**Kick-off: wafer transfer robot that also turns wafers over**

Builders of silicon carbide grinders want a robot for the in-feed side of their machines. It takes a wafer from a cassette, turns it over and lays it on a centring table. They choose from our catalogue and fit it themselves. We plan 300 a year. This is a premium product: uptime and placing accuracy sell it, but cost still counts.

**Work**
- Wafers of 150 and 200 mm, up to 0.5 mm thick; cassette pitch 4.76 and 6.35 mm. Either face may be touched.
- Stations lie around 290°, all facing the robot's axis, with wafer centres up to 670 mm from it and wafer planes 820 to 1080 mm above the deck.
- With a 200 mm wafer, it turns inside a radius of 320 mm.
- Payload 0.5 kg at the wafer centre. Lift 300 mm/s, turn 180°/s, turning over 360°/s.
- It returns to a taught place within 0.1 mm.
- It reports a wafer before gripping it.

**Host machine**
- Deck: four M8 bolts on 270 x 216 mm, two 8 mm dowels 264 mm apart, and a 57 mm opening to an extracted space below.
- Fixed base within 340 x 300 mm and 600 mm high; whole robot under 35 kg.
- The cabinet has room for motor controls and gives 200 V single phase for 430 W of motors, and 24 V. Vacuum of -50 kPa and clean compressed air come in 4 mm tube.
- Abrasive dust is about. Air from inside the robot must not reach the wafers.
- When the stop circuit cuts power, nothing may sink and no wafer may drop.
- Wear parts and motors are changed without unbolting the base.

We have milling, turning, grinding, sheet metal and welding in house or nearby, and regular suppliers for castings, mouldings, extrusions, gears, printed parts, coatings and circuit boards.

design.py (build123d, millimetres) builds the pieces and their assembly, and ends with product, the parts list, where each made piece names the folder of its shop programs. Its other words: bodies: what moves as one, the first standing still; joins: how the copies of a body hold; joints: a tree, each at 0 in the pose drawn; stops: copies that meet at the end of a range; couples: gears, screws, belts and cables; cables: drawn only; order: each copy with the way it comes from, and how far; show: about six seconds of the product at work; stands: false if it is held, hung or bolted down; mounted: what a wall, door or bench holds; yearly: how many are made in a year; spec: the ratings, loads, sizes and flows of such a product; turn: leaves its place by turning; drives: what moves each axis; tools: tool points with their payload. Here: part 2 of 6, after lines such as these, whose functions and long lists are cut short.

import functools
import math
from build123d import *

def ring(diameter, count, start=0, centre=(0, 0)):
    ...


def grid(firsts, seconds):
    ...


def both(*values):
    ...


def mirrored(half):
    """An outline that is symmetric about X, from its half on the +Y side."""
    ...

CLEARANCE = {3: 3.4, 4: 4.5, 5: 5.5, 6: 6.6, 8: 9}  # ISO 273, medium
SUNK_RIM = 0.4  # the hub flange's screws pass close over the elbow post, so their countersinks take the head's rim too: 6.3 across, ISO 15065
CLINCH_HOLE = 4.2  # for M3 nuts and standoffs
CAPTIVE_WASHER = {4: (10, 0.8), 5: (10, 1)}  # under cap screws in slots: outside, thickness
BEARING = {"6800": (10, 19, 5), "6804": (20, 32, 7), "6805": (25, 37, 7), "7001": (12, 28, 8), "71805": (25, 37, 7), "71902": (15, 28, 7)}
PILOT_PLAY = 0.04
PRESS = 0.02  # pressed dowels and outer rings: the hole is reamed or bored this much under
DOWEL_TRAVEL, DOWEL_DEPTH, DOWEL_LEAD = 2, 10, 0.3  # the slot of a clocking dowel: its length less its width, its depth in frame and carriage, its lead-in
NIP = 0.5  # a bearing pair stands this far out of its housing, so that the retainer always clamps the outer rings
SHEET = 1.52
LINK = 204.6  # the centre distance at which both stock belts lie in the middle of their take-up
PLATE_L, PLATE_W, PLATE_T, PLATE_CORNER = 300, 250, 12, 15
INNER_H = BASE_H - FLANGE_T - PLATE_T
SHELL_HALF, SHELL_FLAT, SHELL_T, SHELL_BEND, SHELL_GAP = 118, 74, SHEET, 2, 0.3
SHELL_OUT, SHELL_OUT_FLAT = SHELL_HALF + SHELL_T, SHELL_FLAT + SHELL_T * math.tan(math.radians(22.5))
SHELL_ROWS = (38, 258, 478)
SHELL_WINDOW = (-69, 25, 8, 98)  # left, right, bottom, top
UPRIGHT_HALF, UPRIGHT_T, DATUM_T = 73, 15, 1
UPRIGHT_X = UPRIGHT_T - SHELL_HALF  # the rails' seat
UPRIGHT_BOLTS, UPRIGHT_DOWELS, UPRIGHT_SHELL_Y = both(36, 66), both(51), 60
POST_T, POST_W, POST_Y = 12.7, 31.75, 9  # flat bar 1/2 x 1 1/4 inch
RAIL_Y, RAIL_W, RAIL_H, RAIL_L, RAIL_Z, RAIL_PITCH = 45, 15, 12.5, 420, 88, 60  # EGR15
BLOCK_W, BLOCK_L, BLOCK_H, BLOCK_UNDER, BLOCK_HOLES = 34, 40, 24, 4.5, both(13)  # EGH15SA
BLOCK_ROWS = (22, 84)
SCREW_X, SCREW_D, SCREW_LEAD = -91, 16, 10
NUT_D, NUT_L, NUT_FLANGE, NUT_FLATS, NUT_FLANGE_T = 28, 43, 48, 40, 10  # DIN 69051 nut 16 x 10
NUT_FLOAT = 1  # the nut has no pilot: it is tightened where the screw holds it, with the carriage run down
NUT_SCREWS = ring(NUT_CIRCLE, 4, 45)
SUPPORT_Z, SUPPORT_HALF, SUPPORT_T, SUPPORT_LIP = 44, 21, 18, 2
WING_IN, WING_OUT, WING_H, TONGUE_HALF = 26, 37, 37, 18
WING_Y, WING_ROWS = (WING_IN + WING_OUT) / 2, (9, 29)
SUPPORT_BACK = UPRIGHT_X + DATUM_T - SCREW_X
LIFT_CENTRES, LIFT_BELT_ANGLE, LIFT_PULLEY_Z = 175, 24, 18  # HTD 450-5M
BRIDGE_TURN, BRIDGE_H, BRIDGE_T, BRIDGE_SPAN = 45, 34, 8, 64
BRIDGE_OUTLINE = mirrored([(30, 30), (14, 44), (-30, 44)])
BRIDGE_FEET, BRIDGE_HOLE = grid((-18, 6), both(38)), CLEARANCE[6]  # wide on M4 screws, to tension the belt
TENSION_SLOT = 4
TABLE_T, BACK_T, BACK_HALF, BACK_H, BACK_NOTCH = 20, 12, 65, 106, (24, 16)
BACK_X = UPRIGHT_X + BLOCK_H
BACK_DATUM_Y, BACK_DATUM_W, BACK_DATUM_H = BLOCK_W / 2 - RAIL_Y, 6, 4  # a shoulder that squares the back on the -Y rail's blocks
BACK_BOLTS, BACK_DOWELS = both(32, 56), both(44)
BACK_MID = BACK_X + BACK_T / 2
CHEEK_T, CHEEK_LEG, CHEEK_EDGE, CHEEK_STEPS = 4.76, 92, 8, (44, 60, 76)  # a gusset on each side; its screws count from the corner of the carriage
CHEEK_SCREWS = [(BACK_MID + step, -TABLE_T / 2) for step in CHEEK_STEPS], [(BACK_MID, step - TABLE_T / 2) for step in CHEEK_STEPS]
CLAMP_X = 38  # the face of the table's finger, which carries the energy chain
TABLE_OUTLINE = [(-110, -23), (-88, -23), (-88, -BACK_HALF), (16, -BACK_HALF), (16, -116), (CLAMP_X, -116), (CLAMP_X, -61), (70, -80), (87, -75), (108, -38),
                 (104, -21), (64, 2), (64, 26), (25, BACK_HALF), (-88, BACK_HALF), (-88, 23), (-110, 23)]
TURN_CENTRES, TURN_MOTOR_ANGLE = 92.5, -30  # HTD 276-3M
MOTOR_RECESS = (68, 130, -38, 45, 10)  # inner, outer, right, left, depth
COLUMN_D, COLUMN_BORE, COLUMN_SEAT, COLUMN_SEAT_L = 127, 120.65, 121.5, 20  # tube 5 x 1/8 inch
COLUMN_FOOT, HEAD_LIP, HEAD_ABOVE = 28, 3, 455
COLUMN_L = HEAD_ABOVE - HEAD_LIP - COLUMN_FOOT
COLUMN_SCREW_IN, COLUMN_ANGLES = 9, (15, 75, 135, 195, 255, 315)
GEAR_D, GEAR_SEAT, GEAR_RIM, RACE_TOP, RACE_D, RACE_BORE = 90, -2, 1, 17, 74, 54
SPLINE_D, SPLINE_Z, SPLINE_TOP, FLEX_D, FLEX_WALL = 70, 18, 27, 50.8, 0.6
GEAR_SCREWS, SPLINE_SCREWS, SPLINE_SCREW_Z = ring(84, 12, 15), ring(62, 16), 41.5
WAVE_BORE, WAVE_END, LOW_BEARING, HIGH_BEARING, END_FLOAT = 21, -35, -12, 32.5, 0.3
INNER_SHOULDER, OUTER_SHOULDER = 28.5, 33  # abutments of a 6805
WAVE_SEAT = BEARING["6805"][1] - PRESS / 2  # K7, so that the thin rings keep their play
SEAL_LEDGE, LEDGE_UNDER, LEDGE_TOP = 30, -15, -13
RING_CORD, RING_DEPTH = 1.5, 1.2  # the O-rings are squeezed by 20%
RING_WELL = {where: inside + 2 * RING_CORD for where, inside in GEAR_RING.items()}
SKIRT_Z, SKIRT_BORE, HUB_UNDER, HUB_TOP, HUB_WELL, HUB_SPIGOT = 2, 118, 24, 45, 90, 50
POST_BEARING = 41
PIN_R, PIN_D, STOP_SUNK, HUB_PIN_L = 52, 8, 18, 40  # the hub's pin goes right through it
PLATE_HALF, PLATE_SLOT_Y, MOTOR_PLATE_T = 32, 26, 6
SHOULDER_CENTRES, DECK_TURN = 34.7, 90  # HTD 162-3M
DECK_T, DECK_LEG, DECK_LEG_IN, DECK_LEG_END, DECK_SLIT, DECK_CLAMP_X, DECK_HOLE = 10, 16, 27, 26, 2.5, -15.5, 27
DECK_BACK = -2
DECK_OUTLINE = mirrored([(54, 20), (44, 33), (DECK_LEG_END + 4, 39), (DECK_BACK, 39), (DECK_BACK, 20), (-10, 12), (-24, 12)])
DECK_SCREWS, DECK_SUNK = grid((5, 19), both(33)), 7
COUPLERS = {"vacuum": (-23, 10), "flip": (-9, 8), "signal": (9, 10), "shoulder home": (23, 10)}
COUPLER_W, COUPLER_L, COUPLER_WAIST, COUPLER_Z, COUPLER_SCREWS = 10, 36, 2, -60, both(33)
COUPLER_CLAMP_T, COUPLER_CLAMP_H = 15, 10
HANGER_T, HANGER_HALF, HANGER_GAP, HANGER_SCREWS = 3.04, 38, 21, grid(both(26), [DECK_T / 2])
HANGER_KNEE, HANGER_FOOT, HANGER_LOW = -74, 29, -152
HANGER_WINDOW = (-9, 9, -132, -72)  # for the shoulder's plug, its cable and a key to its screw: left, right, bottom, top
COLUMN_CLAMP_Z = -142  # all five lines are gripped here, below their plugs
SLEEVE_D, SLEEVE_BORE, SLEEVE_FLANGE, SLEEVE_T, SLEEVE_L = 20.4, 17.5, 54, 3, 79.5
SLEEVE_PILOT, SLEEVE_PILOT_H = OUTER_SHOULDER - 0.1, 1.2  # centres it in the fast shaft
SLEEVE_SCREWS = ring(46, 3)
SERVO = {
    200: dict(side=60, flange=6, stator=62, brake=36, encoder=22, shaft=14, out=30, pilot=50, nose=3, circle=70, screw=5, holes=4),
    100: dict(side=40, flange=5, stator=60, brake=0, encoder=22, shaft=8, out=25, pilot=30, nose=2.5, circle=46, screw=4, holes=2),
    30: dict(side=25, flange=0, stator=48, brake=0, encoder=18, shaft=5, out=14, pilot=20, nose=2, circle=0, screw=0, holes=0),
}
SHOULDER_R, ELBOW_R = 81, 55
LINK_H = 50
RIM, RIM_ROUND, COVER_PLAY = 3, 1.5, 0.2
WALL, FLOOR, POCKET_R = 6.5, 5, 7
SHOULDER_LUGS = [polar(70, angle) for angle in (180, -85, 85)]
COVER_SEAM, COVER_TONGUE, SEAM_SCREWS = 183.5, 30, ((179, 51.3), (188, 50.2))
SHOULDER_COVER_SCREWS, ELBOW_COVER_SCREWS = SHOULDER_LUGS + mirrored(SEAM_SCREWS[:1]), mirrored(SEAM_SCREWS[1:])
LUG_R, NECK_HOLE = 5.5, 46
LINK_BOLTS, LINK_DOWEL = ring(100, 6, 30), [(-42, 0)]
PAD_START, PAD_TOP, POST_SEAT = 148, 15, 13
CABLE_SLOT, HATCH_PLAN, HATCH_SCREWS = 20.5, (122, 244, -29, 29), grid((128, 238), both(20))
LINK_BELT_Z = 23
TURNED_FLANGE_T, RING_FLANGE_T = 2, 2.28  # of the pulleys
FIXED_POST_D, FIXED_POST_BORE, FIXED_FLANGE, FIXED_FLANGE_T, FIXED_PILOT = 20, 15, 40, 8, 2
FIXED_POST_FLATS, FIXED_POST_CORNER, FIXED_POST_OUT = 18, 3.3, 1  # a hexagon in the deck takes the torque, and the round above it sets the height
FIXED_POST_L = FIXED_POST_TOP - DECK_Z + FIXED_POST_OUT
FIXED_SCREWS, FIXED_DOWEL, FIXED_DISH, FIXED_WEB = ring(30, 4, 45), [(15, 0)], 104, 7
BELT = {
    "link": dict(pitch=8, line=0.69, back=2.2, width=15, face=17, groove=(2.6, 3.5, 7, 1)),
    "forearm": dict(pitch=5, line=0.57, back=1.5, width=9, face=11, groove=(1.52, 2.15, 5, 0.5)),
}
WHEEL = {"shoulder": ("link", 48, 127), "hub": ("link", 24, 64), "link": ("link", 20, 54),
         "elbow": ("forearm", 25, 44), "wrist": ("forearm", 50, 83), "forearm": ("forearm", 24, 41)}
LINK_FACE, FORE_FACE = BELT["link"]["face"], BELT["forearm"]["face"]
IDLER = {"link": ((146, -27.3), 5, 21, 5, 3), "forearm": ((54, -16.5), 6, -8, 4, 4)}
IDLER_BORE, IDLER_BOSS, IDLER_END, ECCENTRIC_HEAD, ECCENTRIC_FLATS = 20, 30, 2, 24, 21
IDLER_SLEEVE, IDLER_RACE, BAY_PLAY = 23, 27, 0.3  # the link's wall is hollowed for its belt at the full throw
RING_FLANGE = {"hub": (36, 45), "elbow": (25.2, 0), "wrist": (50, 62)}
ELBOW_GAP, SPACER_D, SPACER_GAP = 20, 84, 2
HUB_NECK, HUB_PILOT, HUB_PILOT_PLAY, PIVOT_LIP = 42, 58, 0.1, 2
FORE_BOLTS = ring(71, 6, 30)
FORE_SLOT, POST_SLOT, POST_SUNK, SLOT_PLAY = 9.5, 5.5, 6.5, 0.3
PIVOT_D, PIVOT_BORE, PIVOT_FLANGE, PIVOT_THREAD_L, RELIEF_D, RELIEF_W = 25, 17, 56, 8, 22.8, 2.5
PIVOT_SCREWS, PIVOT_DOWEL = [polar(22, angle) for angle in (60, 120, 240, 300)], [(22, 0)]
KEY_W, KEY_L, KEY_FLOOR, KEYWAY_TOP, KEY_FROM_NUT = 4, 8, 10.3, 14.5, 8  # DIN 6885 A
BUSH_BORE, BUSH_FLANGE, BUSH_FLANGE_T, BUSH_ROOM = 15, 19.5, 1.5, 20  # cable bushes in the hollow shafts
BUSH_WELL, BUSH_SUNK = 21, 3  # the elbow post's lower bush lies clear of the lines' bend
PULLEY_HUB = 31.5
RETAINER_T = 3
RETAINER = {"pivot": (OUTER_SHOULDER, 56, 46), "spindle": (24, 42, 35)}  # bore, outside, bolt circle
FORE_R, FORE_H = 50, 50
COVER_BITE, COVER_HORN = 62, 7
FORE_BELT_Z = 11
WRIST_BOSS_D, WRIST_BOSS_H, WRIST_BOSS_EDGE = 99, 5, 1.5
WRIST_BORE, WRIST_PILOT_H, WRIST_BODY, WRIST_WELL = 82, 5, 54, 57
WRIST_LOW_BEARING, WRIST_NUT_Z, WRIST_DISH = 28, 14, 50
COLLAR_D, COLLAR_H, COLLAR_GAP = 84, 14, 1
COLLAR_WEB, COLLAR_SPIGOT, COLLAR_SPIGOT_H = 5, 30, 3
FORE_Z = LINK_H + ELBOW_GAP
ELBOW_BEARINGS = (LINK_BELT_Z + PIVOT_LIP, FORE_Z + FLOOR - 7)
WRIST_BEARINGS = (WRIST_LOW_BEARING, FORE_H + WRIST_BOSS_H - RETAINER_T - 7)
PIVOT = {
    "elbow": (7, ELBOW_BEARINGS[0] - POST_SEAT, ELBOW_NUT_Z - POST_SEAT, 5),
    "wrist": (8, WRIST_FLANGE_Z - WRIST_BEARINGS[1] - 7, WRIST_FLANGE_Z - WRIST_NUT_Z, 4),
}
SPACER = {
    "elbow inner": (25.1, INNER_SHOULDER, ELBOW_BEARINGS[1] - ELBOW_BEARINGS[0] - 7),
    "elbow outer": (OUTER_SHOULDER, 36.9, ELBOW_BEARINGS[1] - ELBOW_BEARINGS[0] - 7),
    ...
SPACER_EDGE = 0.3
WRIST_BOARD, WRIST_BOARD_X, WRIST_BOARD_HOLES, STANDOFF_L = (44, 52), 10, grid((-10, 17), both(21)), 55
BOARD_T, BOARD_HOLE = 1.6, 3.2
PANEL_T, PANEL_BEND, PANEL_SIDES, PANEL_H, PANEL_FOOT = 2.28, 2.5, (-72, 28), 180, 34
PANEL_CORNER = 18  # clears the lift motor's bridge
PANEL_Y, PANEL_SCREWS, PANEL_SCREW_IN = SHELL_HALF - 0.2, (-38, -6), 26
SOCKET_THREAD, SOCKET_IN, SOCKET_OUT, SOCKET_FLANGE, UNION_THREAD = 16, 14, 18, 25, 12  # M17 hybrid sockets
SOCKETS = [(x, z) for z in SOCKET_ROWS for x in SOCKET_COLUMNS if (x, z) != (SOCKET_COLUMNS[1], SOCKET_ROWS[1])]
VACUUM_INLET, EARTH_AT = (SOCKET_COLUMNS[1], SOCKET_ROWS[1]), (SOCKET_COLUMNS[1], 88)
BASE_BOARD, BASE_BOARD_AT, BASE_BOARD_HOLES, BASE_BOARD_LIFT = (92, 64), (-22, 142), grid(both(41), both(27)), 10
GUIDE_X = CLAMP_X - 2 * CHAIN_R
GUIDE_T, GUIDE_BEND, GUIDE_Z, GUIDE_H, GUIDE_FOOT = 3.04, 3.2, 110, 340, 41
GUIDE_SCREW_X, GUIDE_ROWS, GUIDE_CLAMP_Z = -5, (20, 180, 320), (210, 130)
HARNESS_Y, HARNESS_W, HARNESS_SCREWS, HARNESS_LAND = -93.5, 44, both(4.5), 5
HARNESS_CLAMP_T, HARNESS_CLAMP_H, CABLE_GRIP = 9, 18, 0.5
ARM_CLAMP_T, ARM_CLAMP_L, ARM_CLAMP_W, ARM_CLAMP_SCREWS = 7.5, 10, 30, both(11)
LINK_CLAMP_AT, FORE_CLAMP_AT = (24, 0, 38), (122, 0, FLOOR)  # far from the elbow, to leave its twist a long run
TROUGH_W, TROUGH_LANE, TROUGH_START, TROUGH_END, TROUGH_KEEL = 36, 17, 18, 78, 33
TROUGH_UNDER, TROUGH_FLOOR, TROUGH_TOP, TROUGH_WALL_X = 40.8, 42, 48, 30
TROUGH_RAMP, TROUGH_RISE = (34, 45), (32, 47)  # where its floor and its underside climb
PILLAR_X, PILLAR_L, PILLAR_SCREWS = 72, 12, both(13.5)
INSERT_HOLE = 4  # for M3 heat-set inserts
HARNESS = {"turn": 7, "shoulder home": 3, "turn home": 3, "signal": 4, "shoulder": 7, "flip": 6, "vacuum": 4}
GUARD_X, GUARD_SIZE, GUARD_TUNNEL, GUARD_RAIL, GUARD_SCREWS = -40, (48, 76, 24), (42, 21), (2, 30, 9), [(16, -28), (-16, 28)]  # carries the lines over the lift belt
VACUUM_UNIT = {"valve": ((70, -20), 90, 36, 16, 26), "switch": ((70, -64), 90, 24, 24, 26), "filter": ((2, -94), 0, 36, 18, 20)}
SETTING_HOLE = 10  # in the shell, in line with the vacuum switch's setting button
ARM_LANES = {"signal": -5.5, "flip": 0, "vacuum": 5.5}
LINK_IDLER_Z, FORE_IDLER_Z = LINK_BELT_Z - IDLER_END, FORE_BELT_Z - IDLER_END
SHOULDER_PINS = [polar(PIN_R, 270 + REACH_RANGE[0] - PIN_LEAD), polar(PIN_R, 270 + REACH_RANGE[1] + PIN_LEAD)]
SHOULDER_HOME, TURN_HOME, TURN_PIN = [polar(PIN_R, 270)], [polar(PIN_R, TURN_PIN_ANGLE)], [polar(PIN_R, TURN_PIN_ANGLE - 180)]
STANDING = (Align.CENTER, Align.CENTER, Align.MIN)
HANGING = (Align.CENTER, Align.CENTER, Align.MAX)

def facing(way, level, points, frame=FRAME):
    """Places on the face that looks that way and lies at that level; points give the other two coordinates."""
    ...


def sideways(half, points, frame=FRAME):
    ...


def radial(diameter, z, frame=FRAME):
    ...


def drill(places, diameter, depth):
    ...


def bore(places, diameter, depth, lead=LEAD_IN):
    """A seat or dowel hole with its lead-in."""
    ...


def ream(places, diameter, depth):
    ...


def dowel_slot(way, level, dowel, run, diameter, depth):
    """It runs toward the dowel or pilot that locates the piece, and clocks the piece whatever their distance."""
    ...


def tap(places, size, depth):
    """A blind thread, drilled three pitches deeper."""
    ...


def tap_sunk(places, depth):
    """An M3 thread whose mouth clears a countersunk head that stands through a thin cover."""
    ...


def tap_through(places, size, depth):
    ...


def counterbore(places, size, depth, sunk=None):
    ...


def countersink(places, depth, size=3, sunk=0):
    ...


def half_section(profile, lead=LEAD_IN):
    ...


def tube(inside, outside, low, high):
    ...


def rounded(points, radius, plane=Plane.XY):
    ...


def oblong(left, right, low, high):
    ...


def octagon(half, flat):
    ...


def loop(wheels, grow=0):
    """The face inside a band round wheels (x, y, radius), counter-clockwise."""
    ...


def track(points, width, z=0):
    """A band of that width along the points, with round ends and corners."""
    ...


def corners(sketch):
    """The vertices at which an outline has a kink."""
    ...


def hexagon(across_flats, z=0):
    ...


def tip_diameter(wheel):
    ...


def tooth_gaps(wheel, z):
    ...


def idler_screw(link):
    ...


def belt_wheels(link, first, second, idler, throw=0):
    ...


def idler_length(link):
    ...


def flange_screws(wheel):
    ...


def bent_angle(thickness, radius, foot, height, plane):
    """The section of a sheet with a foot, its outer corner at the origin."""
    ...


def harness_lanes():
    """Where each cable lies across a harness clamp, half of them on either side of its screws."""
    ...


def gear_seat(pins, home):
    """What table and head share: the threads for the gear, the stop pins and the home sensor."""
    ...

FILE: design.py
def make_shell(side=-1):
    """The half on the -Y side, or with side 1 the half with the panel's window."""
    with BuildPart() as shell:
        with BuildSketch(Plane.XY.offset(SHELL_GAP)):
            add(rounded(octagon(SHELL_OUT, SHELL_OUT_FLAT), SHELL_BEND + SHELL_T))
            add(rounded(octagon(SHELL_HALF, SHELL_FLAT), SHELL_BEND), mode=Mode.SUBTRACT)
            Polygon(*oblong(-PLATE_L, PLATE_L, side * SHELL_GAP, side * PLATE_W), align=None, mode=Mode.INTERSECT)
        extrude(amount=INNER_H - 2 * SHELL_GAP)
        drill(facing("+X", SHELL_OUT, grid([side * POST_Y], SHELL_ROWS)), CLEARANCE[4], SHELL_T)
        drill(facing("-X", -SHELL_OUT, grid([side * UPRIGHT_SHELL_Y], SHELL_ROWS)), CLEARANCE[4], SHELL_T)
        if side > 0:
            extrude(rounded(oblong(*SHELL_WINDOW), 5, Plane.XZ.offset(-SHELL_HALF)), SHELL_T, dir=(0, 1, 0), mode=Mode.SUBTRACT)
        else:
            (_, y), *_, height = VACUUM_UNIT["switch"]
            drill(facing("+X", SHELL_OUT, [(y, height / 2)]), SETTING_HOLE, SHELL_T)
    return shell.part


def make_window_shell():
    return make_shell(1)


def make_connector_panel():
    left, right = PANEL_SIDES
    standoffs = [(BASE_BOARD_AT[0] + x, BASE_BOARD_AT[1] + z) for x, z in BASE_BOARD_HOLES]
    with BuildPart() as panel:
        section = bent_angle(PANEL_T, PANEL_BEND, PANEL_FOOT, PANEL_H, Plane((left, 0, 0), x_dir=(0, -1, 0), z_dir=(-1, 0, 0)))
        extrude(section, right - left, dir=(1, 0, 0))
        with BuildSketch():
            Polygon((right, -PANEL_FOOT), (right, PANEL_CORNER - PANEL_FOOT), (right - PANEL_CORNER, -PANEL_FOOT), align=None)
        extrude(amount=PANEL_T, dir=(0, 0, 1), mode=Mode.SUBTRACT)
        drill(facing("+Y", 0, SOCKETS), SOCKET_THREAD + 0.4, PANEL_T)
        drill(facing("+Y", 0, [VACUUM_INLET]), UNION_THREAD + 0.4, PANEL_T)
        drill(facing("+Y", 0, [EARTH_AT]), CLEARANCE[4], PANEL_T)
        drill(facing("+Y", 0, standoffs), CLINCH_HOLE, PANEL_T)
        drill(facing("+Z", PANEL_T, grid(PANEL_SCREWS, [-PANEL_SCREW_IN])), CLEARANCE[4], PANEL_T)
    return panel.part


GUIDE_BED = -UPRIGHT_HALF - HARNESS_Y + HARNESS_W / 2
GUIDE_SCREWS = grid([GUIDE_X - UPRIGHT_X - GUIDE_SCREW_X], GUIDE_ROWS)
GUIDE_NUTS = grid([GUIDE_BED - HARNESS_W / 2], [z + step - GUIDE_Z for z in GUIDE_CLAMP_Z for step in HARNESS_SCREWS])


def make_harness_guide():
    """The chain's fixed leg lies against it over the whole stroke."""
    with BuildPart() as guide:
        extrude(bent_angle(GUIDE_T, GUIDE_BEND, GUIDE_FOOT, GUIDE_BED, Plane.XY), GUIDE_H, dir=(0, 0, 1))
        drill(facing("+X", GUIDE_T, GUIDE_NUTS), CLINCH_HOLE, GUIDE_T)
        drill(facing("+Y", GUIDE_T, GUIDE_SCREWS), CLEARANCE[4], GUIDE_T)
    return guide.part


def make_harness_clamp():
    with BuildPart() as clamp:
        with BuildSketch():
            Polygon(*oblong(0, HARNESS_CLAMP_T, -HARNESS_W / 2, HARNESS_W / 2), align=None)
            for name, lane in harness_lanes().items():
                with Locations((0, lane)):
                    SlotOverall(2 * (HARNESS[name] - CABLE_GRIP), HARNESS[name] + 0.3, mode=Mode.SUBTRACT)
        extrude(amount=HARNESS_CLAMP_H / 2, both=True)
        drill(facing("+X", HARNESS_CLAMP_T, grid([0], HARNESS_SCREWS)), CLEARANCE[3], HARNESS_CLAMP_T)
    return clamp.part


def make_belt_guard():
    (width, length, height), (rail_t, rail_l, rail_h) = GUARD_SIZE, GUARD_RAIL
    with BuildPart() as guard:
        with BuildSketch():
            RectangleRounded(width, length, 2)
        extrude(amount=height)
        Box(length + width, *GUARD_TUNNEL, rotation=(0, 0, LIFT_BELT_ANGLE), align=STANDING, mode=Mode.SUBTRACT)
        with Locations(*[(x, 0, height) for x in both((width - rail_t) / 2)]):
            Box(rail_t, rail_l, rail_h, align=STANDING)
        counterbore(facing("+Z", height, GUARD_SCREWS), 3, height, 4)
    return guard.part


def make_arm_clamp():
    with BuildPart() as clamp:
        with BuildSketch(Plane.YZ):
            Polygon(*oblong(-ARM_CLAMP_W / 2, ARM_CLAMP_W / 2, 0, ARM_CLAMP_T), align=None)
            for name, lane in ARM_LANES.items():
                with Locations((lane, 0)):
                    SlotOverall(2 * (HARNESS[name] - CABLE_GRIP), HARNESS[name] + 0.5, rotation=90, mode=Mode.SUBTRACT)
        extrude(amount=ARM_CLAMP_L / 2, both=True)
        drill(facing("+Z", ARM_CLAMP_T, grid([0], ARM_CLAMP_SCREWS)), CLEARANCE[3], ARM_CLAMP_T)
    return clamp.part


def make_cable_trough():
    """In the lower link's coordinates; its floor is level with the clamp's bed, and climbs over the pulley's rim."""
    bed = LINK_CLAMP_AT[2]
    with BuildPart() as trough:
        with BuildSketch(Plane.XZ):
            Polygon((TROUGH_START, TROUGH_KEEL), (TROUGH_RISE[0], TROUGH_KEEL), (TROUGH_RISE[1], TROUGH_UNDER), (TROUGH_END, TROUGH_UNDER),
                    (TROUGH_END, TROUGH_TOP), (TROUGH_WALL_X, TROUGH_TOP), (TROUGH_WALL_X, bed), (TROUGH_START, bed), align=None)
        extrude(amount=TROUGH_W / 2, both=True)
        with BuildSketch(Plane.XZ) as lane:
            Polygon((TROUGH_START, bed), (TROUGH_RAMP[0], bed), (TROUGH_RAMP[1], TROUGH_FLOOR), (TROUGH_END, TROUGH_FLOOR),
                    (TROUGH_END, TROUGH_TOP), (TROUGH_START, TROUGH_TOP), align=None)
            fillet([v for v in lane.vertices() if TROUGH_START < v.X < TROUGH_END], 15)
        extrude(amount=TROUGH_LANE / 2, both=True, mode=Mode.SUBTRACT)
        drill(facing("+Z", 0, grid([0], ARM_CLAMP_SCREWS), Pos(*LINK_CLAMP_AT)), INSERT_HOLE, bed - TROUGH_KEEL)
        counterbore(facing("+Z", TROUGH_TOP, grid([PILLAR_X], PILLAR_SCREWS)), 3, TROUGH_TOP - TROUGH_UNDER)
    return trough.part


def make_board(size, holes):
    with BuildPart() as board:
        with BuildSketch():
            Rectangle(*size)
            with Locations(*holes):
                Circle(BOARD_HOLE / 2, mode=Mode.SUBTRACT)
        extrude(amount=BOARD_T)
    return board.part


def make_junction_board():
    return make_board(BASE_BOARD, BASE_BOARD_HOLES)


def make_amplifier_board():
    return make_board(WRIST_BOARD, WRIST_BOARD_HOLES)


# ---------------------------------------------------------------- lift


def make_screw_block():
    with BuildPart() as block:
        with BuildSketch() as plan:
            Polygon(*mirrored([(SUPPORT_HALF, WING_OUT), (SUPPORT_BACK, WING_OUT), (SUPPORT_BACK, TONGUE_HALF), (-SUPPORT_HALF, TONGUE_HALF)]), align=None)
            fillet([v for v in plan.vertices() if abs(v.Y) < WING_IN and v.X > -SUPPORT_HALF], POCKET_R)
        extrude(amount=SUPPORT_T - NIP)
        with BuildSketch():
            for side in (-1, 1):
                Polygon(*oblong(SUPPORT_BACK, SUPPORT_HALF, side * WING_IN, side * WING_OUT), align=None)
        extrude(amount=WING_H)
        bore(facing("+Z", SUPPORT_T - NIP, [(0, 0)]), BEARING["7001"][1], SUPPORT_T - NIP - SUPPORT_LIP)
        drill(facing("+Z", SUPPORT_T, [(0, 0)]), RETAINER["spindle"][0], SUPPORT_T)
        tap(facing("+Z", SUPPORT_T - NIP, ring(RETAINER["spindle"][2], 4, 45)), 3, 7)
        drill(facing("+X", SUPPORT_HALF, grid(both(WING_Y), WING_ROWS)), CLEARANCE[4], SUPPORT_HALF - SUPPORT_BACK)
    return block.part


def make_motor_bridge():
    servo = SERVO[200]
    with BuildPart() as bridge:
        extrude(rounded(BRIDGE_OUTLINE, 3), BRIDGE_H)
        Box(2 * BRIDGE_SPAN, BRIDGE_SPAN, BRIDGE_H - BRIDGE_T, align=STANDING, mode=Mode.SUBTRACT)
        bore(facing("+Z", BRIDGE_H, [(0, 0)]), servo["pilot"], BRIDGE_T)
        tap_through(facing("+Z", BRIDGE_H, ring(servo["circle"], servo["holes"], 45)), servo["screw"], BRIDGE_T)
        drill(facing("-Z", 0, BRIDGE_FEET), BRIDGE_HOLE, BRIDGE_H)
    return bridge.part


def make_carriage_table():
    *sides, depth = MOTOR_RECESS
    motor = Rot(0, 0, TURN_MOTOR_ANGLE) * Pos(TURN_CENTRES, 0)
    with BuildPart() as table:
        extrude(rounded(TABLE_OUTLINE, 3.5), TABLE_T, dir=(0, 0, -1))
        extrude(rounded(oblong(*sides), 4, Plane.XY.rotated((0, 0, TURN_MOTOR_ANGLE))), depth, dir=(0, 0, -1), mode=Mode.SUBTRACT)
        bore(facing("+Z", 0, [(0, 0)]), GEAR_D, -GEAR_SEAT)
        drill(facing("+Z", GEAR_SEAT, [(0, 0)]), RING_WELL["seat"], RING_DEPTH)
        bore(facing("+Z", GEAR_SEAT - RING_DEPTH, [(0, 0)]), WAVE_SEAT, GEAR_SEAT - RING_DEPTH - LOW_BEARING)
        drill(facing("+Z", LOW_BEARING, [(0, 0)]), OUTER_SHOULDER, LOW_BEARING - LEDGE_TOP)
        drill(facing("+Z", 0, [(0, 0)]), SEAL_LEDGE, TABLE_T)
        bore(facing("-Z", -TABLE_T, [(0, 0)]), OUTER_SHOULDER, TABLE_T + LEDGE_UNDER)
        gear_seat(TURN_PIN, TURN_HOME)
        drill(facing("+Z", 0, [(0, 0)], motor), DECK_HOLE, TABLE_T)
        tap_through(facing("+Z", 0, grid([0], both(PLATE_SLOT_Y)), motor), 4, TABLE_T)
        bore(facing("-Z", -TABLE_T, [(SCREW_X, 0)]), NUT_D + NUT_FLOAT, TABLE_T)
        tap(facing("-Z", -TABLE_T, NUT_SCREWS, Pos(SCREW_X, 0)), 5, 12)
        counterbore(facing("-Z", -TABLE_T, grid([BACK_MID], BACK_BOLTS)), 5, TABLE_T)
        ream(facing("+Z", 0, [(BACK_MID, BACK_DOWELS[0])]), 4, DOWEL_DEPTH)
        dowel_slot("+Z", 0, (BACK_MID, BACK_DOWELS[1]), "-Y", 4, DOWEL_DEPTH)
        tap(facing("+X", CLAMP_X, grid([HARNESS_Y], [z - TABLE_T / 2 for z in HARNESS_SCREWS])), 3, 10)
        tap(sideways(BACK_HALF, CHEEK_SCREWS[0]), 5, 12.5)
    return table.part


BLOCK_SCREWS = grid([y + step for y in both(RAIL_Y) for step in BLOCK_HOLES], BLOCK_ROWS)


def make_carriage_back():
    with BuildPart() as back:
        with BuildSketch(Plane.YZ):
            add(rounded(oblong(-BACK_HALF, BACK_HALF, 0, BACK_H), 2))
            RectangleRounded(BACK_NOTCH[0], 2 * BACK_NOTCH[1], POCKET_R, mode=Mode.SUBTRACT)
        extrude(amount=BACK_T)
        with BuildSketch():
            Polygon(*oblong(-BACK_DATUM_H, 0, BACK_DATUM_Y, BACK_DATUM_Y + BACK_DATUM_W), align=None)
        extrude(amount=BACK_H)
        counterbore(facing("+X", BACK_T, BLOCK_SCREWS), 4, BACK_T)
        tap(facing("-Z", 0, grid([BACK_T / 2], BACK_BOLTS)), 5, 12)
        ream(facing("-Z", 0, grid([BACK_T / 2], BACK_DOWELS)), 4 - PRESS, 10)
        tap(sideways(BACK_HALF, CHEEK_SCREWS[1], Pos(-BACK_X, 0)), 5, 12.5)
    return back.part


CHEEK_HOLES = grid(CHEEK_STEPS, [0]) + grid([0], CHEEK_STEPS)


def make_carriage_cheek():
    """Its legs are equal, so that one piece serves both sides."""
    tip = CHEEK_LEG - CHEEK_EDGE
    with BuildPart() as cheek:
        extrude(rounded([(-CHEEK_EDGE, -CHEEK_EDGE), (tip, -CHEEK_EDGE), (tip, CHEEK_EDGE), (CHEEK_EDGE, tip), (-CHEEK_EDGE, tip)], 3), CHEEK_T)
        countersink(facing("+Z", CHEEK_T, CHEEK_HOLES), CHEEK_T, 5)
    return cheek.part


# ---------------------------------------------------------------- turn and shoulder drives


def make_motor_plate():
    servo = SERVO[100]
    half = servo["side"] / 2
    with BuildPart() as plate:
        with BuildSketch():
            add(rounded(mirrored([(half, half + 1), (half - 11, PLATE_HALF), (11 - half, PLATE_HALF), (-half, half + 1)]), 2))
            with Locations(*grid([0], both(PLATE_SLOT_Y))):
                SlotCenterToCenter(TENSION_SLOT, CLEARANCE[4], mode=Mode.SUBTRACT)
        extrude(amount=MOTOR_PLATE_T)
        bore(facing("+Z", MOTOR_PLATE_T, [(0, 0)]), servo["pilot"], MOTOR_PLATE_T)
        tap_through(facing("+Z", MOTOR_PLATE_T, ring(servo["circle"], servo["holes"], -45)), servo["screw"], MOTOR_PLATE_T)
    return plate.part


HUB_INSIDE = [(WAVE_SEAT, HIGH_BEARING + 7), (WAVE_SEAT, SPLINE_TOP + RING_DEPTH), (RING_WELL["hub"], SPLINE_TOP + RING_DEPTH), (RING_WELL["hub"], SPLINE_TOP),
              (SPLINE_D, SPLINE_TOP), (SPLINE_D, HUB_UNDER), (SKIRT_BORE, HUB_UNDER), (SKIRT_BORE, SKIRT_Z), (COLUMN_D, SKIRT_Z)]

TURN_HUB = [*HUB_INSIDE, (COLUMN_D, COLUMN_FOOT), (COLUMN_SEAT - PILOT_PLAY, COLUMN_FOOT), (COLUMN_SEAT - PILOT_PLAY, HUB_TOP),
            (HUB_WELL, HUB_TOP), (HUB_WELL, SPLINE_SCREW_Z), (OUTER_SHOULDER, SPLINE_SCREW_Z), (OUTER_SHOULDER, HIGH_BEARING + 7)]
SHOULDER_HUB = [*HUB_INSIDE, (COLUMN_D, HUB_TOP), (HUB_SPIGOT - PILOT_PLAY, HUB_TOP), (HUB_SPIGOT - PILOT_PLAY, HUB_TOP + FLOOR), (28, HUB_TOP + FLOOR),
                (28, POST_BEARING + 7), (BEARING["6804"][1] - PRESS, POST_BEARING + 7), (BEARING["6804"][1] - PRESS, HIGH_BEARING + 7)]
COLUMN = [(COLUMN_SEAT, 0), (COLUMN_D, 0), (COLUMN_D, COLUMN_L), (COLUMN_SEAT, COLUMN_L), (COLUMN_SEAT, COLUMN_L - COLUMN_SEAT_L),
          (COLUMN_BORE, COLUMN_L - COLUMN_SEAT_L, 0), (COLUMN_BORE, COLUMN_SEAT_L, 0), (COLUMN_SEAT, COLUMN_SEAT_L)]
COLUMN_HEAD = [(OUTER_SHOULDER, -TABLE_T), (COLUMN_SEAT - PILOT_PLAY, -TABLE_T), (COLUMN_SEAT - PILOT_PLAY, -HEAD_LIP), (COLUMN_D, -HEAD_LIP), (COLUMN_D, 0),
               (GEAR_D, 0), (GEAR_D, GEAR_SEAT), (RING_WELL["seat"], GEAR_SEAT), (RING_WELL["seat"], GEAR_SEAT - RING_DEPTH), (WAVE_SEAT, GEAR_SEAT - RING_DEPTH),
               (WAVE_SEAT, LOW_BEARING), (OUTER_SHOULDER, LOW_BEARING), (OUTER_SHOULDER, LEDGE_TOP), (SEAL_LEDGE, LEDGE_TOP), (SEAL_LEDGE, LEDGE_UNDER), (OUTER_SHOULDER, LEDGE_UNDER)]
CABLE_SLEEVE = [(SLEEVE_BORE, -SLEEVE_L), (SLEEVE_D, -SLEEVE_L), (SLEEVE_D, -SLEEVE_PILOT_H), (SLEEVE_PILOT, -SLEEVE_PILOT_H), (SLEEVE_PILOT, 0),
                (SLEEVE_FLANGE, 0), (SLEEVE_FLANGE, SLEEVE_T), (SLEEVE_BORE, SLEEVE_T, 1)]
SHOULDER_POST = [(FIXED_POST_BORE, -FIXED_POST_L, 0.8), (FIXED_POST_D, -FIXED_POST_L), (FIXED_POST_D, -FIXED_FLANGE_T), (FIXED_FLANGE - PILOT_PLAY, -FIXED_FLANGE_T),
                 (FIXED_FLANGE - PILOT_PLAY, 0), (FIXED_POST_BORE, 0)]


def make_turn_hub():
    with BuildPart() as hub:
        revolve(half_section(TURN_HUB))
        drill(facing("+Z", SPLINE_SCREW_Z, SPLINE_SCREWS), CLEARANCE[3], SPLINE_SCREW_Z - SPLINE_TOP)
        tap(facing("+Z", SPLINE_SCREW_Z, SLEEVE_SCREWS), 3, 7)
        ream(facing("+Z", HUB_TOP, TURN_HOME), PIN_D - PRESS, HUB_TOP - HUB_UNDER)
        tap(radial(COLUMN_SEAT, COLUMN_FOOT + COLUMN_SCREW_IN - 1), 4, 8)
    return hub.part


def make_cable_sleeve():
    with BuildPart() as sleeve:
        revolve(half_section(CABLE_SLEEVE))
        drill(facing("+Z", SLEEVE_T, SLEEVE_SCREWS), CLEARANCE[3], SLEEVE_T)
    return sleeve.part


def make_column():
    with BuildPart() as column:
        revolve(half_section(COLUMN))
        drill(radial(COLUMN_D, COLUMN_SCREW_IN - 1) + radial(COLUMN_D, COLUMN_L - COLUMN_SCREW_IN), CLEARANCE[4], 5)
    return column.part


def make_column_head():
    with BuildPart() as head:
        revolve(half_section(COLUMN_HEAD))
        gear_seat(SHOULDER_PINS, SHOULDER_HOME)
        tap(facing("-Z", -TABLE_T, DECK_SCREWS, Rot(0, 0, DECK_TURN)), 4, 8)
        tap(radial(COLUMN_SEAT, -HEAD_LIP - COLUMN_SCREW_IN), 4, 8)
    return head.part


def post_foot(play):
    with BuildSketch() as foot:
        add(hexagon(FIXED_POST_FLATS - play))
        fillet(foot.vertices(), FIXED_POST_CORNER)
    return foot.sketch


def make_shoulder_deck():
    clamp_half = DECK_OUTLINE[6][1]
    with BuildPart() as deck:
        extrude(rounded(DECK_OUTLINE, 3.5), DECK_T + DECK_LEG)
        with BuildSketch(Plane.XY.offset(DECK_T)):
            Rectangle(COLUMN_D, 2 * DECK_LEG_IN)
            Polygon(*oblong(DECK_LEG_END, COLUMN_D, -COLUMN_D, COLUMN_D), align=None)
        extrude(amount=DECK_LEG, mode=Mode.SUBTRACT)
        extrude(post_foot(0), DECK_T, mode=Mode.SUBTRACT)
        drill(facing("+Z", DECK_T, [(SHOULDER_CENTRES, 0)]), DECK_HOLE, DECK_T)
        tap_through(facing("+Z", DECK_T, grid([SHOULDER_CENTRES], both(PLATE_SLOT_Y))), 4, DECK_T)
        counterbore(facing("-Z", 0, DECK_SCREWS), 4, DECK_T + DECK_LEG, DECK_SUNK)
        Box(COLUMN_D, DECK_SLIT, DECK_T, align=(Align.MAX, Align.CENTER, Align.MIN), mode=Mode.SUBTRACT)
        drill(facing("+Y", clamp_half, [(DECK_CLAMP_X, DECK_T / 2)]), CLEARANCE[5], clamp_half)
        tap_through(facing("-Y", -clamp_half, [(DECK_CLAMP_X, DECK_T / 2)]), 5, clamp_half)
        tap(facing("-X", DECK_BACK, HANGER_SCREWS), 3, 7)
    return deck.part


HANGER_NUTS = grid([harness_lanes()["shoulder"]], [COLUMN_CLAMP_Z + step for step in HARNESS_SCREWS])  # the shoulder's cable lies in line with its plug


def make_coupler_plate():
    """It hangs from the deck, astride the post's clamp; Y is the deck's Z."""
    notch = COUPLER_Z + COUPLER_L / 2
    half = [(HANGER_FOOT, HANGER_LOW), (HANGER_HALF, HANGER_KNEE), (HANGER_HALF, DECK_T), (HANGER_GAP, DECK_T), (HANGER_GAP, notch)]
    with BuildPart() as plate:
        extrude(rounded([*half, *[(-x, y) for x, y in reversed(half)]], 2), HANGER_T)
        extrude(rounded(oblong(*HANGER_WINDOW), 4), HANGER_T, dir=(0, 0, 1), mode=Mode.SUBTRACT)
        drill(facing("+Z", HANGER_T, HANGER_SCREWS + grid(COUPLER_SCREWS, [COUPLER_Z])), CLEARANCE[3], HANGER_T)
        drill(facing("+Z", HANGER_T, HANGER_NUTS), CLINCH_HOLE, HANGER_T)
    return plate.part


def make_coupler_clamp():
    """It grips each coupler by its waist."""
    with BuildPart() as clamp:
        with BuildSketch(Plane.XZ):
            Polygon(*oblong(-HANGER_HALF, HANGER_HALF, 0, COUPLER_CLAMP_T), align=None)
            for lane, thick in COUPLERS.values():
                width, height = COUPLER_W - COUPLER_WAIST + 0.4, 2 * thick - COUPLER_WAIST
                with Locations((-lane, 0)):
                    if thick < COUPLER_W:
                        Rectangle(width, height, mode=Mode.SUBTRACT)
                    else:
                        SlotOverall(height, width, rotation=90, mode=Mode.SUBTRACT)
        extrude(amount=COUPLER_CLAMP_H / 2, both=True)
        drill(facing("+Z", COUPLER_CLAMP_T, grid(COUPLER_SCREWS, [0])), CLEARANCE[3], COUPLER_CLAMP_T)
    return clamp.part


def make_shoulder_hub():
    with BuildPart() as hub:
        revolve(half_section(SHOULDER_HUB))
        counterbore(facing("+Z", HUB_TOP, SPLINE_SCREWS), 3, HUB_TOP - SPLINE_TOP, HUB_TOP - SPLINE_SCREW_Z)
        tap(facing("+Z", HUB_TOP, LINK_BOLTS), 5, 13)
        ream(facing("+Z", HUB_TOP, LINK_DOWEL), 5 - PRESS, 10)
        ream(facing("+Z", HUB_TOP, [(PIN_R, 0)]), PIN_D - PRESS, HUB_TOP - HUB_UNDER)
    return hub.part


def make_shoulder_post():
    with BuildPart() as post:
        revolve(half_section(SHOULDER_POST))
        with BuildSketch(Plane.XY.offset(-FIXED_POST_L)):
            Circle(FIXED_POST_D)
            add(post_foot(PILOT_PLAY), mode=Mode.SUBTRACT)
        extrude(amount=FIXED_POST_OUT + DECK_T, mode=Mode.SUBTRACT)
        tap_through(facing("+Z", 0, FIXED_SCREWS), 4, FIXED_FLANGE_T)
        ream(facing("+Z", 0, FIXED_DOWEL), 3 - PRESS, FIXED_FLANGE_T)
    return post.part


# ---------------------------------------------------------------- arm

LINK_PLAN = [(0, 0, SHOULDER_R), (LINK, 0, ELBOW_R)]
FORE_PLAN = [(0, 0, FORE_R), (LINK, 0, FORE_R)]
LINK_TEETH_TOP, FORE_TEETH_TOP, FIXED_PULLEY_H = LINK_BELT_Z + LINK_FACE, FORE_BELT_Z + FORE_FACE, TURNED_FLANGE_T + LINK_FACE
SHOULDER_PULLEY = [(FIXED_FLANGE, 0), (WHEEL["shoulder"][2], 0), (WHEEL["shoulder"][2], TURNED_FLANGE_T), (tip_diameter("shoulder"), TURNED_FLANGE_T),
                   (tip_diameter("shoulder"), FIXED_PULLEY_H), (FIXED_DISH, FIXED_PULLEY_H), (FIXED_DISH, FIXED_WEB),
                   (PIVOT_BORE, FIXED_WEB), (PIVOT_BORE, FIXED_PILOT), (FIXED_FLANGE, FIXED_PILOT)]
ELBOW_HUB = [(OUTER_SHOULDER, LINK_BELT_Z), (tip_diameter("hub"), LINK_BELT_Z, 0), (tip_diameter("hub"), LINK_TEETH_TOP), (WHEEL["hub"][2], LINK_TEETH_TOP),
             (WHEEL["hub"][2], LINK_TEETH_TOP + TURNED_FLANGE_T, 0), (HUB_NECK, LINK_TEETH_TOP + TURNED_FLANGE_T),
             (HUB_NECK, LINK_H + SPACER_GAP), (SPACER_D, LINK_H + SPACER_GAP, 0), (SPACER_D, FORE_Z), (HUB_PILOT - HUB_PILOT_PLAY, FORE_Z), (HUB_PILOT - HUB_PILOT_PLAY, FORE_Z + FLOOR - NIP),
             (BEARING["71805"][1], FORE_Z + FLOOR - NIP), (BEARING["71805"][1], ELBOW_BEARINGS[0]), (OUTER_SHOULDER, ELBOW_BEARINGS[0])]
ELBOW_PULLEY = [(PIVOT_D + PILOT_PLAY, FLOOR), (INNER_SHOULDER, FLOOR, 0), (INNER_SHOULDER, FLOOR + 1), (PULLEY_HUB, FLOOR + 1), (PULLEY_HUB, FORE_BELT_Z - TURNED_FLANGE_T),
                (WHEEL["elbow"][2], FORE_BELT_Z - TURNED_FLANGE_T), (WHEEL["elbow"][2], FORE_BELT_Z), (tip_diameter("elbow"), FORE_BELT_Z),
                (tip_diameter("elbow"), FORE_TEETH_TOP, 0), (PIVOT_D + PILOT_PLAY, FORE_TEETH_TOP)]
WRIST_PULLEY = [(PIVOT_D + PILOT_PLAY, WRIST_NUT_Z), (WRIST_DISH, WRIST_NUT_Z), (WRIST_DISH, FORE_BELT_Z), (tip_diameter("wrist"), FORE_BELT_Z),
                (tip_diameter("wrist"), FORE_TEETH_TOP), (PULLEY_HUB, FORE_TEETH_TOP), (PULLEY_HUB, WRIST_LOW_BEARING - 1),
                (INNER_SHOULDER, WRIST_LOW_BEARING - 1), (INNER_SHOULDER, WRIST_LOW_BEARING, 0), (PIVOT_D + PILOT_PLAY, WRIST_LOW_BEARING)]
WRIST_HOUSING = [(OUTER_SHOULDER, WRIST_LOW_BEARING - PIVOT_LIP), (WRIST_BODY, WRIST_LOW_BEARING - PIVOT_LIP), (WRIST_BODY, FORE_H - WRIST_PILOT_H),
                 (WRIST_BORE - PILOT_PLAY, FORE_H - WRIST_PILOT_H), (WRIST_BORE - PILOT_PLAY, FORE_H), (WRIST_BOSS_D, FORE_H), (WRIST_BOSS_D, FORE_H + WRIST_BOSS_H, WRIST_BOSS_EDGE),
                 (WRIST_WELL, FORE_H + WRIST_BOSS_H), (WRIST_WELL, WRIST_BEARINGS[1] + 7 - NIP), (BEARING["71805"][1], WRIST_BEARINGS[1] + 7 - NIP),
                 (BEARING["71805"][1], WRIST_LOW_BEARING), (OUTER_SHOULDER, WRIST_LOW_BEARING)]
WRIST_COLLAR = [(PIVOT_FLANGE, -COLLAR_H), (COLLAR_D, -COLLAR_H), (COLLAR_D, 0), (COLLAR_SPIGOT - PILOT_PLAY, 0), (COLLAR_SPIGOT - PILOT_PLAY, COLLAR_SPIGOT_H - 0.5),
                (BUSH_ROOM, COLLAR_SPIGOT_H - 0.5), (BUSH_ROOM, -COLLAR_WEB), (PIVOT_FLANGE, -COLLAR_WEB)]


def link_pocket(plan, lugs, end, z, idler=None):
    """The room in a link: inside its wall, up to x = end, clear of the lugs for the covers' screws and of the idler's pad."""
    with BuildSketch(Plane.XY.offset(z)) as pocket:
        add(loop(plan, -WALL))
        Polygon(*oblong(-LINK, end, -LINK, LINK), align=None, mode=Mode.INTERSECT)
        for lug in lugs:
            if len(lug) > 1:
                add(track(lug, 2 * LUG_R), mode=Mode.SUBTRACT)
            else:
                with Locations(*lug):
                    Circle(LUG_R, mode=Mode.SUBTRACT)
        if idler:
            add(track([idler, (LINK / 2, -2 * SHOULDER_R)], IDLER_BOSS), mode=Mode.SUBTRACT)
        fillet(corners(pocket.sketch_local), POCKET_R)
    return pocket.sketch


def setting_slots(screws, travel, width):
    """Slots that let a flange turn about the origin."""
    with BuildSketch() as slots:
        for x, y in screws:
            with Locations((x, y)):
                SlotCenterToCenter(travel, width, rotation=math.degrees(math.atan2(y, x)) + 90)
    return slots.sketch


def make_lower_link():
    lugs = [[screw] for screw in SHOULDER_LUGS] + [[(x, side * y) for x, y in SEAM_SCREWS] for side in (-1, 1)]
    tightest = belt_wheels("link", "shoulder", "hub", *IDLER["link"][:2])
    with BuildPart() as link:
        extrude(loop(LINK_PLAN), LINK_H)
        fillet(link.edges().group_by(Axis.Z)[-1], RIM_ROUND)
        extrude(loop(LINK_PLAN, -RIM).moved(Pos(0, 0, LINK_H - SHEET)), SHEET, mode=Mode.SUBTRACT)
        extrude(link_pocket(LINK_PLAN, lugs, 2 * LINK, LINK_IDLER_Z), LINK_H, mode=Mode.SUBTRACT)
        extrude(loop(tightest, BELT["link"]["back"] + BAY_PLAY).moved(Pos(0, 0, LINK_IDLER_Z)), LINK_H, mode=Mode.SUBTRACT)
        extrude(link_pocket(LINK_PLAN, lugs, 2 * LINK, PAD_TOP, idler_screw("link")), LINK_H, mode=Mode.SUBTRACT)
        extrude(link_pocket(LINK_PLAN, lugs, PAD_START, FLOOR, idler_screw("link")), LINK_H, mode=Mode.SUBTRACT)
        with BuildSketch():
            with Locations((PILLAR_X, 0)):
                RectangleRounded(PILLAR_L, TROUGH_W, 2)
        extrude(amount=TROUGH_UNDER)
        bore(facing("+Z", PAD_TOP, [(LINK, 0)]), PIVOT_FLANGE, PAD_TOP - POST_SEAT)
        extrude(track([(PAD_START, 0), (LINK, 0)], CABLE_SLOT), PAD_TOP, mode=Mode.SUBTRACT)
        tap(facing("+Z", LINK_IDLER_Z, [idler_screw("link")]), IDLER["link"][3], 12.5)
        tap(facing("+Z", TROUGH_UNDER, grid([PILLAR_X], PILLAR_SCREWS)), 3, 8)
        tap(facing("-Z", 0, HATCH_SCREWS), 3, 7)
        bore(facing("-Z", 0, [(0, 0)]), HUB_SPIGOT, FLOOR)
        drill(facing("-Z", 0, LINK_BOLTS), CLEARANCE[5], FLOOR)
        dowel_slot("-Z", 0, LINK_DOWEL[0], "+X", 5, FLOOR)
        for width, depth in ((CLEARANCE[5] + SLOT_PLAY, POST_SEAT), (CAPTIVE_WASHER[5][0] + 0.8, POST_SUNK)):
            extrude(setting_slots(PIVOT_SCREWS, POST_SLOT, width).moved(Pos(LINK, 0)), depth, mode=Mode.SUBTRACT)
        tap_sunk(facing("+Z", LINK_H - SHEET, SHOULDER_COVER_SCREWS + ELBOW_COVER_SCREWS), 8)
    return link.part


def link_cover(play, screws, mode):
    """What lies on the shoulder's side of the seam, or what does not."""
    seam, tongue = COVER_SEAM + play, COVER_TONGUE + play
    with BuildPart() as cover:
        with BuildSketch():
            add(loop(LINK_PLAN, -RIM - COVER_PLAY))
            Polygon(*mirrored([(LINK + play, tongue), (seam, tongue), (seam, LINK), (-LINK, LINK)]), align=None, mode=mode)
            with Locations((LINK, 0)):
                Circle(NECK_HOLE / 2, mode=Mode.SUBTRACT)
        extrude(amount=SHEET)
        countersink(facing("+Z", SHEET, screws), SHEET)
    return cover.part


def make_link_cover():
    return link_cover(-COVER_PLAY, SHOULDER_COVER_SCREWS, Mode.INTERSECT)


def make_elbow_cover():
    return link_cover(COVER_PLAY, ELBOW_COVER_SCREWS, Mode.SUBTRACT)


def make_elbow_hatch():
    with BuildPart() as hatch:
        extrude(rounded(oblong(*HATCH_PLAN), 6), SHEET)
        drill(facing("+Z", SHEET, HATCH_SCREWS), CLEARANCE[3], SHEET)
    return hatch.part


def make_shoulder_pulley():
    with BuildPart() as pulley:
        revolve(half_section(SHOULDER_PULLEY))
        extrude(tooth_gaps("shoulder", TURNED_FLANGE_T), LINK_FACE, dir=(0, 0, 1), mode=Mode.SUBTRACT)
        drill(facing("+Z", FIXED_WEB, FIXED_SCREWS), CLEARANCE[4], FIXED_WEB - FIXED_PILOT)
        ream(facing("-Z", FIXED_PILOT, FIXED_DOWEL), 3, FIXED_WEB - FIXED_PILOT)
    return pulley.part


def ring_flange(wheel, sunk=0):
    inside, circle = RING_FLANGE[wheel]
    with BuildPart() as flange:
        with BuildSketch():
            Circle(WHEEL[wheel][2] / 2)
            Circle(inside / 2, mode=Mode.SUBTRACT)
        extrude(amount=RING_FLANGE_T)
        if circle:
            countersink(facing("+Z", RING_FLANGE_T, flange_screws(wheel)), RING_FLANGE_T, sunk=sunk)
    return flange.part


def make_hub_flange():
    return ring_flange("hub", SUNK_RIM)


def make_elbow_flange():
    return ring_flange("elbow")


def make_wrist_flange():
    return ring_flange("wrist")


def pivot_profile(which):
    flange, shoulder, seat, _ = PIVOT[which]
    end = seat + PIVOT_THREAD_L
    mouth = [(PIVOT_BORE, BUSH_SUNK), (BUSH_WELL, BUSH_SUNK), (BUSH_WELL, 0)] if which == "elbow" else [(PIVOT_BORE, 0)]
    return [*mouth, (PIVOT_FLANGE - PILOT_PLAY, 0), (PIVOT_FLANGE - PILOT_PLAY, flange), (INNER_SHOULDER, flange), (INNER_SHOULDER, shoulder, 0.3), (PIVOT_D, shoulder),
            (PIVOT_D, seat - RELIEF_W - 0.5, 0), (RELIEF_D, seat - RELIEF_W - 0.5), (RELIEF_D, seat - 0.5), (PIVOT_D, seat - 0.5, 0), (PIVOT_D, end, 1.1), (PIVOT_BORE, end)]


def pivot(which):
    flange, _, seat, screw = PIVOT[which]
    with BuildPart() as shaft:
        revolve(half_section(pivot_profile(which)))
        tap_through(facing("-Z", 0, PIVOT_SCREWS), screw, flange)
        if which == "wrist":
            ream(facing("-Z", 0, PIVOT_DOWEL), 4 - PRESS, flange)
        with BuildSketch(Plane.YZ.offset(KEY_FLOOR)):
            with Locations((0, seat - KEY_FROM_NUT)):
                SlotOverall(KEY_L, KEY_W, rotation=90)
        extrude(amount=KEY_W, mode=Mode.SUBTRACT)
    return shaft.part


def make_elbow_post():
    return pivot("elbow")


def make_wrist_shaft():
    return pivot("wrist")


def make_elbow_hub():
    with BuildPart() as hub:
        revolve(half_section(ELBOW_HUB))
        extrude(tooth_gaps("hub", LINK_BELT_Z), LINK_FACE, dir=(0, 0, 1), mode=Mode.SUBTRACT)
        tap(facing("-Z", LINK_BELT_Z, flange_screws("hub")), 3, 7)
        tap(facing("+Z", FORE_Z, FORE_BOLTS), 4, 10)
        tap(facing("+Z", FORE_Z + FLOOR - NIP, ring(RETAINER["pivot"][2], 4, 45)), 3, 7)
    return hub.part


def keyed_pulley(profile, wheel):
    with BuildPart() as pulley:
        revolve(half_section(profile))
        extrude(tooth_gaps(wheel, FORE_BELT_Z), FORE_FACE, dir=(0, 0, 1), mode=Mode.SUBTRACT)
        Box(KEYWAY_TOP, KEY_W, FORE_H, align=(Align.MIN, Align.CENTER, Align.MIN), mode=Mode.SUBTRACT)
        if RING_FLANGE[wheel][1]:
            tap(facing("-Z", FORE_BELT_Z, flange_screws(wheel)), 3, 7)
    return pulley.part


def make_elbow_pulley():
    return keyed_pulley(ELBOW_PULLEY, "elbow")


def make_wrist_pulley():
    return keyed_pulley(WRIST_PULLEY, "wrist")


def spacer_profile(which, stock=0):
    inside, outside, length = SPACER[which]
    return tube(inside, outside, -stock, length + stock)


def spacer(which):
    with BuildPart() as sleeve:
        revolve(half_section(spacer_profile(which), SPACER_EDGE))
    return sleeve.part


def make_elbow_inner_spacer():
    return spacer("elbow inner")


def make_elbow_outer_spacer():
    return spacer("elbow outer")


def make_wrist_inner_spacer():
    return spacer("wrist inner")


def make_wrist_outer_spacer():
    return spacer("wrist outer")


def make_spindle_inner_spacer():
    return spacer("spindle inner")


def make_spindle_outer_spacer():
    return spacer("spindle outer")


def retainer_profile(which):
    return tube(*RETAINER[which][:2], 0, RETAINER_T)


def retainer(which):
    with BuildPart() as plate:
        revolve(half_section(retainer_profile(which), 0.3))
        countersink(facing("+Z", RETAINER_T, ring(RETAINER[which][2], 4, 45)), RETAINER_T)
    return plate.part


def make_pivot_retainer():
    return retainer("pivot")


def make_spindle_retainer():
    return retainer("spindle")


def eccentric_profile(link):
    neck, length, top = IDLER_BORE - PILOT_PLAY, idler_length(link), idler_length(link) + IDLER[link][4]
    return [(0, 0.3), (neck, 0.3), (neck, length), (ECCENTRIC_HEAD, length), (ECCENTRIC_HEAD, top), (0, top)]


def eccentric(link):
    _, throw, _, screw, head = IDLER[link]
    top = idler_length(link) + head
    with BuildPart() as pin:
        revolve(half_section(eccentric_profile(link)))
        with Locations(*[(0, y, top) for y in both(ECCENTRIC_FLATS)]):
            Box(ECCENTRIC_HEAD, ECCENTRIC_FLATS, top, align=HANGING, mode=Mode.SUBTRACT)
        drill(facing("+Z", top, [(throw, 0)]), CLEARANCE[screw], top)
    return pin.part


def make_eccentric():
    return eccentric("forearm")


def make_link_eccentric():
    return eccentric("link")


def fore_cover_outline(inset):
    with BuildSketch() as outline:
        add(loop(FORE_PLAN, -inset))
        Polygon(*oblong(-LINK, LINK, -LINK, LINK), align=None, mode=Mode.INTERSECT)
        with Locations((LINK, 0)):
            Circle(COVER_BITE + inset - RIM, mode=Mode.SUBTRACT)
        fillet(corners(outline.sketch_local), COVER_HORN + RIM - inset)
    return outline.sketch


def under_wrist(start, radius, corner, z=0):
    """The plan of the pan and of the room above it."""
    with BuildSketch(Plane.XY.offset(z)) as outline:
        add(loop(FORE_PLAN, radius - FORE_R))
        Polygon(*oblong(start, 2 * LINK, -LINK, LINK), align=None, mode=Mode.INTERSECT)
        fillet(corners(outline.sketch_local), corner)
    return outline.sketch
